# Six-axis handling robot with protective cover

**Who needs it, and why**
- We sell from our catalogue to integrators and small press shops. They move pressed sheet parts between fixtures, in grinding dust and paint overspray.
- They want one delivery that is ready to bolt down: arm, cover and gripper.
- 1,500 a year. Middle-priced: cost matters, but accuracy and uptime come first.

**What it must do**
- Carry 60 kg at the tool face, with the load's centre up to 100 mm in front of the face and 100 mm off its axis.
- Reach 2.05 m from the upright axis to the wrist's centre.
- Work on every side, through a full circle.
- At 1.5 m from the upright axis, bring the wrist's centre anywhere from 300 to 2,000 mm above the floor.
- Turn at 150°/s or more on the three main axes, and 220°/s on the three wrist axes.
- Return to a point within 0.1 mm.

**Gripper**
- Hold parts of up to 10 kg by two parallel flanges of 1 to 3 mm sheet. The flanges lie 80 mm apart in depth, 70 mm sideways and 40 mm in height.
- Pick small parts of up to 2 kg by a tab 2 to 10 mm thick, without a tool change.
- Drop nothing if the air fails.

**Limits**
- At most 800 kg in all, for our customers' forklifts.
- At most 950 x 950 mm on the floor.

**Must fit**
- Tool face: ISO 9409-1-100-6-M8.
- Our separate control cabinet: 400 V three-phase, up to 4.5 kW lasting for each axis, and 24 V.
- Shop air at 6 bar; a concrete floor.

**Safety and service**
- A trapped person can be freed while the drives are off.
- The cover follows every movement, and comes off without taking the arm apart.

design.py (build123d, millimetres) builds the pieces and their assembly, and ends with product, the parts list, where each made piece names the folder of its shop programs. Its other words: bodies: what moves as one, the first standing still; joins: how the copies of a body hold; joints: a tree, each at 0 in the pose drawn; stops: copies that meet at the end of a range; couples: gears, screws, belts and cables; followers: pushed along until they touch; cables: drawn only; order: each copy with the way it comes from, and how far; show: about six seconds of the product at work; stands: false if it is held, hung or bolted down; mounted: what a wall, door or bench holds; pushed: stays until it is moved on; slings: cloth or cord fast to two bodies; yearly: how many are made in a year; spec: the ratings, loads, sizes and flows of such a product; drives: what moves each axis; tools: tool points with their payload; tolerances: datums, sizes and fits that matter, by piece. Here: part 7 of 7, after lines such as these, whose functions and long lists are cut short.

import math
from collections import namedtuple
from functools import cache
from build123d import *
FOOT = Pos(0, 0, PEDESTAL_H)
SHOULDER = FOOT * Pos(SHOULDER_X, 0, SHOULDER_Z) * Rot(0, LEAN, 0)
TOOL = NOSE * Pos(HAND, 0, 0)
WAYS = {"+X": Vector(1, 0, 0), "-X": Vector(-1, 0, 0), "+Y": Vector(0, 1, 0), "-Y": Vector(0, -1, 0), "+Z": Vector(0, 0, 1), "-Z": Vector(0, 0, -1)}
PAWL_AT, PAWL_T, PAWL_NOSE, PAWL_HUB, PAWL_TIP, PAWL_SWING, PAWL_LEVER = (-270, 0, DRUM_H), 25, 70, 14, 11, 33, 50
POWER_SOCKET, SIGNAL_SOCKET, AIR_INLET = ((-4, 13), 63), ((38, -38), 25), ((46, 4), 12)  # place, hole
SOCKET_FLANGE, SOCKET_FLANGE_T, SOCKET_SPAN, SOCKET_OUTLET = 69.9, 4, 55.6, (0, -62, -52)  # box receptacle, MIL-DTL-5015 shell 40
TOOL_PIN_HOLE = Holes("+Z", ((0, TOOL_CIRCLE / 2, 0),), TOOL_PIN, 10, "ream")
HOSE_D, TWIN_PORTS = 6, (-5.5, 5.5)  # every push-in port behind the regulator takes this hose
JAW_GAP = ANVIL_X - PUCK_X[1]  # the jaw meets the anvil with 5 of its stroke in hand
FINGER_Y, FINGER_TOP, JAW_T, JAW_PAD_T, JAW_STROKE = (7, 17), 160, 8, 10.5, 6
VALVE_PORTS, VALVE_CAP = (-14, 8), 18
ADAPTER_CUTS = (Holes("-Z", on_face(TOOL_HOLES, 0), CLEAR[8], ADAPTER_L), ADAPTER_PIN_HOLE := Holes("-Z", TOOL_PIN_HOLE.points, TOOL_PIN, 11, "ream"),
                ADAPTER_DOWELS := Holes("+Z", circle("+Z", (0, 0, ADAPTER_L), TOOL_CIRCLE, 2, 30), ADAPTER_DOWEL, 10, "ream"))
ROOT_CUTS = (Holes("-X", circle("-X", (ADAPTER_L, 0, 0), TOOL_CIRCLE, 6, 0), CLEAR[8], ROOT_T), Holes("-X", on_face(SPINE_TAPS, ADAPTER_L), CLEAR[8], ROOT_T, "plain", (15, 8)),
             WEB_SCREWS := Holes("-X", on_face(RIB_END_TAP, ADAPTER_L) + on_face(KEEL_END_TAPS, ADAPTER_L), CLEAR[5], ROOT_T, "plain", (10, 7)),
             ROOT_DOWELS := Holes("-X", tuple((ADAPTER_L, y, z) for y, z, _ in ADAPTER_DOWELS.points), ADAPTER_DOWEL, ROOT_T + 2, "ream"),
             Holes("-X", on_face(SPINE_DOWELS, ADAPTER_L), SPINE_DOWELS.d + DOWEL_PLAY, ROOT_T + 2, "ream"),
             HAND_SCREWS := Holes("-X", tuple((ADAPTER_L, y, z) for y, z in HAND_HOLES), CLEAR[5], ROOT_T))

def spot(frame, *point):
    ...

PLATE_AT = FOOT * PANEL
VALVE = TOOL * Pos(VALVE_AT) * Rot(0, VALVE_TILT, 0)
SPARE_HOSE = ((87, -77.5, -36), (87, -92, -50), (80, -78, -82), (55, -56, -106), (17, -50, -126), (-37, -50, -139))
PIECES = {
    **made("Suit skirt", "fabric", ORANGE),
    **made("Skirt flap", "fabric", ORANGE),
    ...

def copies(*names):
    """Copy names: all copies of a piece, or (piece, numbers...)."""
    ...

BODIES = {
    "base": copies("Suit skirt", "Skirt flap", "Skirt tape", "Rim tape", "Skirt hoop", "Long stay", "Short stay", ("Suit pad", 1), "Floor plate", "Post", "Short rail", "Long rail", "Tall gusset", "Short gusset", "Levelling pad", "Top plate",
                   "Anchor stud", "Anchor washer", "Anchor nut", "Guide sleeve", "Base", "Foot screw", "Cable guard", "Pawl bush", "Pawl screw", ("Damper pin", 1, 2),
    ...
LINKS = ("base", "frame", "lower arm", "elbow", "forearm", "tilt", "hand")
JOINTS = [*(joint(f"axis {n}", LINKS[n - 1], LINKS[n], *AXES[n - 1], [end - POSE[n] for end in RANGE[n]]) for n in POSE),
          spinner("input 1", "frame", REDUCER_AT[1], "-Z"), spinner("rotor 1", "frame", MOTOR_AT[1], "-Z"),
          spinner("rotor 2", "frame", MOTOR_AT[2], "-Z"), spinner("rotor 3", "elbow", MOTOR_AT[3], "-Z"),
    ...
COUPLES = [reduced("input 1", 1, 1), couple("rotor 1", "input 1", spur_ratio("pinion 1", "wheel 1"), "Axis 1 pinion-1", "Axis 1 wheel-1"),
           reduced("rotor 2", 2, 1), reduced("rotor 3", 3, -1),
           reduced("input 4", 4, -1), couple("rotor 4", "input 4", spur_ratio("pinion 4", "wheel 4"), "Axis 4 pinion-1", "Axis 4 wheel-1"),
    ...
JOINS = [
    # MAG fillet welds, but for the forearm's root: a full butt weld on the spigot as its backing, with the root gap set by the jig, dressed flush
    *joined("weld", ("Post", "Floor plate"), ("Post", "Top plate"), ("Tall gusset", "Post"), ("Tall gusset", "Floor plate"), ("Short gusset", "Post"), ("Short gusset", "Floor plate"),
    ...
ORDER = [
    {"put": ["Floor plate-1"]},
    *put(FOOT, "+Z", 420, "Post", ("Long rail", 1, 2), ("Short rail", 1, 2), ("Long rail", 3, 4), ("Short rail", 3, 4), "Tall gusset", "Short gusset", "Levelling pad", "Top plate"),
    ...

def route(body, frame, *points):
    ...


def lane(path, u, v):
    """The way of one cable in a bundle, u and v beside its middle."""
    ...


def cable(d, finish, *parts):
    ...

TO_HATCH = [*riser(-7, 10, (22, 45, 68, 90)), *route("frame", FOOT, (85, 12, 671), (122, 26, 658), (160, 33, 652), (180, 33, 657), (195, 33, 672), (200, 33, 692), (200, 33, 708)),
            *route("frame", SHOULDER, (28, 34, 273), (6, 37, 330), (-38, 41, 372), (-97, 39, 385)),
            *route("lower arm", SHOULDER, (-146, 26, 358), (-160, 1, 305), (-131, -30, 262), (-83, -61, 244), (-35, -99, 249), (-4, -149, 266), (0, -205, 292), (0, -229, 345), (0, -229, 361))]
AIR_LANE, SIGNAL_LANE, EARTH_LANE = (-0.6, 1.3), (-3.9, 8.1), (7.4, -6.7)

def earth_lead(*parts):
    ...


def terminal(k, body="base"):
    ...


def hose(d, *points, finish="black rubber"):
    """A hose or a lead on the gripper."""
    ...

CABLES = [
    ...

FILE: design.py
    earth_lead(terminal(4), route("base", FOOT, (58, 59, 114), (72, 50, 88), (70, 30, 52), (50, 11, 28), (24, 3, 26), (9, 1, 44)), lane(TO_HATCH, *EARTH_LANE)[4:],
          route("lower arm", SHOULDER, (-10, -222, 430), (0, -200, 540), (45, -190, 680), (56, -190, 765), (42, -196, 832), (29, -189, 866)), terminal(7, "lower arm")),
    earth_lead(terminal(5), route("base", FOOT, (-246, 112, 200), (-228, 134, 192), (-216, 144, 160), (-224, 150, 100), (-250, 155, 45), (-250, 158, 14)), terminal(6)),
    cable(24, "black rubber", route("base", PLATE_AT * Pos(POWER_SOCKET[0]) * Pos(SOCKET_OUTLET), (0, 0, 0), (0, -20, 0)),
          route("base", Pos(), (-404, -34, 435), (-358, -95, 355), (-345, -100, 230), (-420, -100, 80), (-560, -60, 12), (-700, 0, 12))),
    cable(12, "black rubber", route("base", PLATE_AT * Pos(SIGNAL_SOCKET[0]), (0, -25, -35), (0, -45, -38)),
          route("base", Pos(), (-403, 24, 430), (-345, -66, 360), (-345, -76, 230), (-420, -76, 74), (-555, -36, 6), (-690, 22, 6))),
    cable(HOSE_D, "black rubber", route("hand", TOOL, *SPARE_HOSE[:-1]), route("hose cap", TOOL, SPARE_HOSE[-1])),
    cable(HOSE_D, "black rubber", route("hand", TOOL, (102, -46, -50), (108, -44, -68), (149, -40, -89), (178, -34, -120)), route("valve", VALVE, (VALVE_PORTS[0], 0, 58))),
    cable(5, "black rubber", route("hand", TOOL, (150, -47, 8), (156, -62, -2), (180, -56, -70), (202, -36, -125)), route("valve", VALVE, (VALVE_PORTS[1], 0, 58))),
    hose(HOSE_D, (110, -60, -26), (125, -60, -22), (170, -70, -10), (198, -56, -16), (215, -52, -18)),
    *(cable(HOSE_D, "black rubber", route("valve", VALVE, *((VALVE_PORTS[1] - k, 8, z) for z in (42, 62))),
            route("hand", TOOL, (198 - k, -25 + k, -127), (153, -20 + k, -102), (151, -19 + k, -80), (173, -18 + k, -60))) for k in TWIN_PORTS),
    *(hose(HOSE_D, (200, -18 + k, -51), (213 + k, -29 + k, -40), (225 + k, -39 + k, -37), (247, -47 + k, -38), (257, -49 + k, -36), (267, -50 + k, -27)) for k in TWIN_PORTS),
    *(cable(HOSE_D, "black rubber", route("valve", VALVE, *((VALVE_PORTS[0] + k, 8, z) for z in (42, 62))),
            route("hand", TOOL, (182 + k, -9 + k, -115), (121, 40 + k, -87), (109, 50 + k, -44), (108, 50 + k, -27))) for k in TWIN_PORTS),
    *(hose(HOSE_D, (92, 50 + k, -9), (91 - k / 2, 47 + k, 8), (85 - k, 28, 36), (84 - k, 24, 55)) for k in TWIN_PORTS),
    hose(HOSE_D, (255, -58, -22), (238, -64, -38), (235, -68, -68), (261, -64, -98), (292, -47, -137), (316, -38, -134), (332, -35, -116)),
    hose(HOSE_D, (289, -54, -18), (307, -62, -28), (322, -72, -56), (336, -87, -104), (342, -74, -129), (346, -56, -132), (348, -35, -116)),
    hose(HOSE_D, (207, -22, -60), (226, -30, -67), (242, -44, -90), (253, -40, -130), (262, -16, -174), (267, 15, -176), (268, 35, -156)),
    hose(HOSE_D, (190, -22, -69), (192, -26, -90), (206, -38, -130), (230, -16, -173), (245, 16, -176), (252, 35, -156)),
    hose(4, (173, -25, 14), (200, -25, 12), (290, -28, 2), (318, -30, 0), (330, -21, -8)),
    hose(4, (143, 14, 52), (170, 24, 44), (215, 44, 0), (232, 34, -48), (250, 21, -58)),
    hose(4, (128, 10, 68), (126, 8, 86), (112, 4, 98), (99, 0, 98)),
    hose(4, (128, -3, 56), (132, -16, 56), (139, -25, 45), (139, -25, 33), finish="#e8e0dc plastic"),
    hose(3, (173, -40, 4), (200, -44, 4), (220, -50, 0), (224, -50, -10)),
    hose(3, (143, 20, 30), (168, 42, 8), (148, 44, -60), (153, 38, -108), (168, 35, -124), (185, 35, -126)),
    hose(3, (143, 20, 38), (205, 50, 14), (296, 44, -50), (305, 14, -100), (305, -16, -112), (302, -28, -104)),
    hose(2.5, (428, -26, -96), (438, -24, -94), (440, -10, -112), (420, -12, -120), (372, -12, -108), (366, -12, -50), (372, -19, -26), (364, -21, -18)),
    hose(2.5, (348, 44, -136), (358, 46, -136), (358, 58, -152), (340, 58, -160), (292, 58, -148), (286, 58, -82), (292, 34, -62), (284, 21, -58)),
]


def drive(n, name, k, rated, peak, speed, **more):
    return {"joint": f"axis {n}", "by": [f"{name} motor stator-{k}", f"{name} motor rotor-{k}"], "rated": rated, "peak": peak, "speed": speed, "brake": True, **more}


def move(angles, shut, seconds):
    jaws = {f"{name} {k}": stroke * shut for name, stroke in (("clamp", JAW_GAP - 2), ("finger", JAW_STROKE - 1)) for k in (1, 2)}
    return {"move": {**{f"axis {n}": angle for n, angle in enumerate(angles, 1)}, **jaws}, "seconds": seconds}


def located(*patterns, zone=0.02):
    """Dowel holes that are held closer than the general tolerance."""
    return {"features": [{"at": list(Vector(p) - WAYS[h.way] * h.depth / 2), "size": "H7", "position": zone} for h in patterns for p in h.points]}


PICK, LIFT, PLACE, HOME = (-15, 14, -6, 0, 25, 0), (5, -4, -16, 30, -6, 90), (30, 12, -10, -20, 30, 180), (0, 0, 0, 0, 0, 0)

product = {
    "name": "Six-axis industrial robot arm, 60 kg, with protective suit, pedestal and gripper",
    "yearly": 1500,
    "pieces": PIECES,
    "bodies": BODIES,
    "joins": JOINS,
    "joints": JOINTS,
    "couples": COUPLES,
    # The swing pin turns the pawl over against a damper, which stops axis 1 a degree and a half beyond either end of its range.
    "stops": [{"joint": "pawl", "at": side * PAWL_SWING, "between": ["Stop pawl-1", damper]} for side, damper in zip((-1, 1), copies("Damper"))],
    "followers": [{"joint": "pawl", "between": ["Stop pawl-1", "Swing pin-1"], "pushed": True}],
    "slings": [[f"{name}-1", *links] for links, names in ((LINKS[1:3], ("Suit shoulder", "Shoulder tape")), (LINKS[2:4], ("Suit hood", "Hood tape")),
                                                          (("frame", "elbow"), ("Hood band",)), (LINKS[4:6], ("Wrist sleeve", "Closure tape"))) for name in names],
    "drives": [drive(1, "Main", 1, 1960, 4900, 175), drive(2, "Main", 2, 3100, 7000, 175), drive(3, "Elbow", 1, 1225, 3000, 175),
               drive(4, "Wrist", 1, 200, 550, 250), drive(5, "Wrist", 2, 200, 400, 250, **{"with": "axis 4"}),
               drive(6, "Wrist", 3, 105, 240, 360, **{"with": "axis 4"}),  # and with axis 5
               *({"joint": f"clamp {k}", "by": [f"Clamp cylinder-{k}", f"Clamp piston-{k}"], "rated": 800, "peak": 890, "speed": 100} for k in (1, 2)),
               *({"joint": f"finger {k}", "by": ["Parallel gripper-1", f"Gripper finger-{k}"], "rated": 317, "peak": 350, "speed": 60} for k in (1, 2))],
    "tools": [{"on": "Tool flange-1", "at": spot(TOOL), "payload_kg": 60}],
    "tolerances": {"Tool flange": located(TOOL_PIN_HOLE), "Gripper adapter": located(ADAPTER_PIN_HOLE, ADAPTER_DOWELS), "Root plate": located(ROOT_DOWELS)},
    "cables": CABLES,
    "order": ORDER,
    "show": [move(PICK, False, 1.2), move(PICK, True, 0.4), move(LIFT, True, 1.4), move(PLACE, True, 1.4), move(PLACE, False, 0.4), move(HOME, False, 1.4)],
    "stands": False,
    "mounted": copies("Floor plate", "Anchor stud"),
    "spec": {"grams": 710000, "volts": 400, "watts": 4500, "mates": [["Tool flange-1", "PCD 100"]]},
}
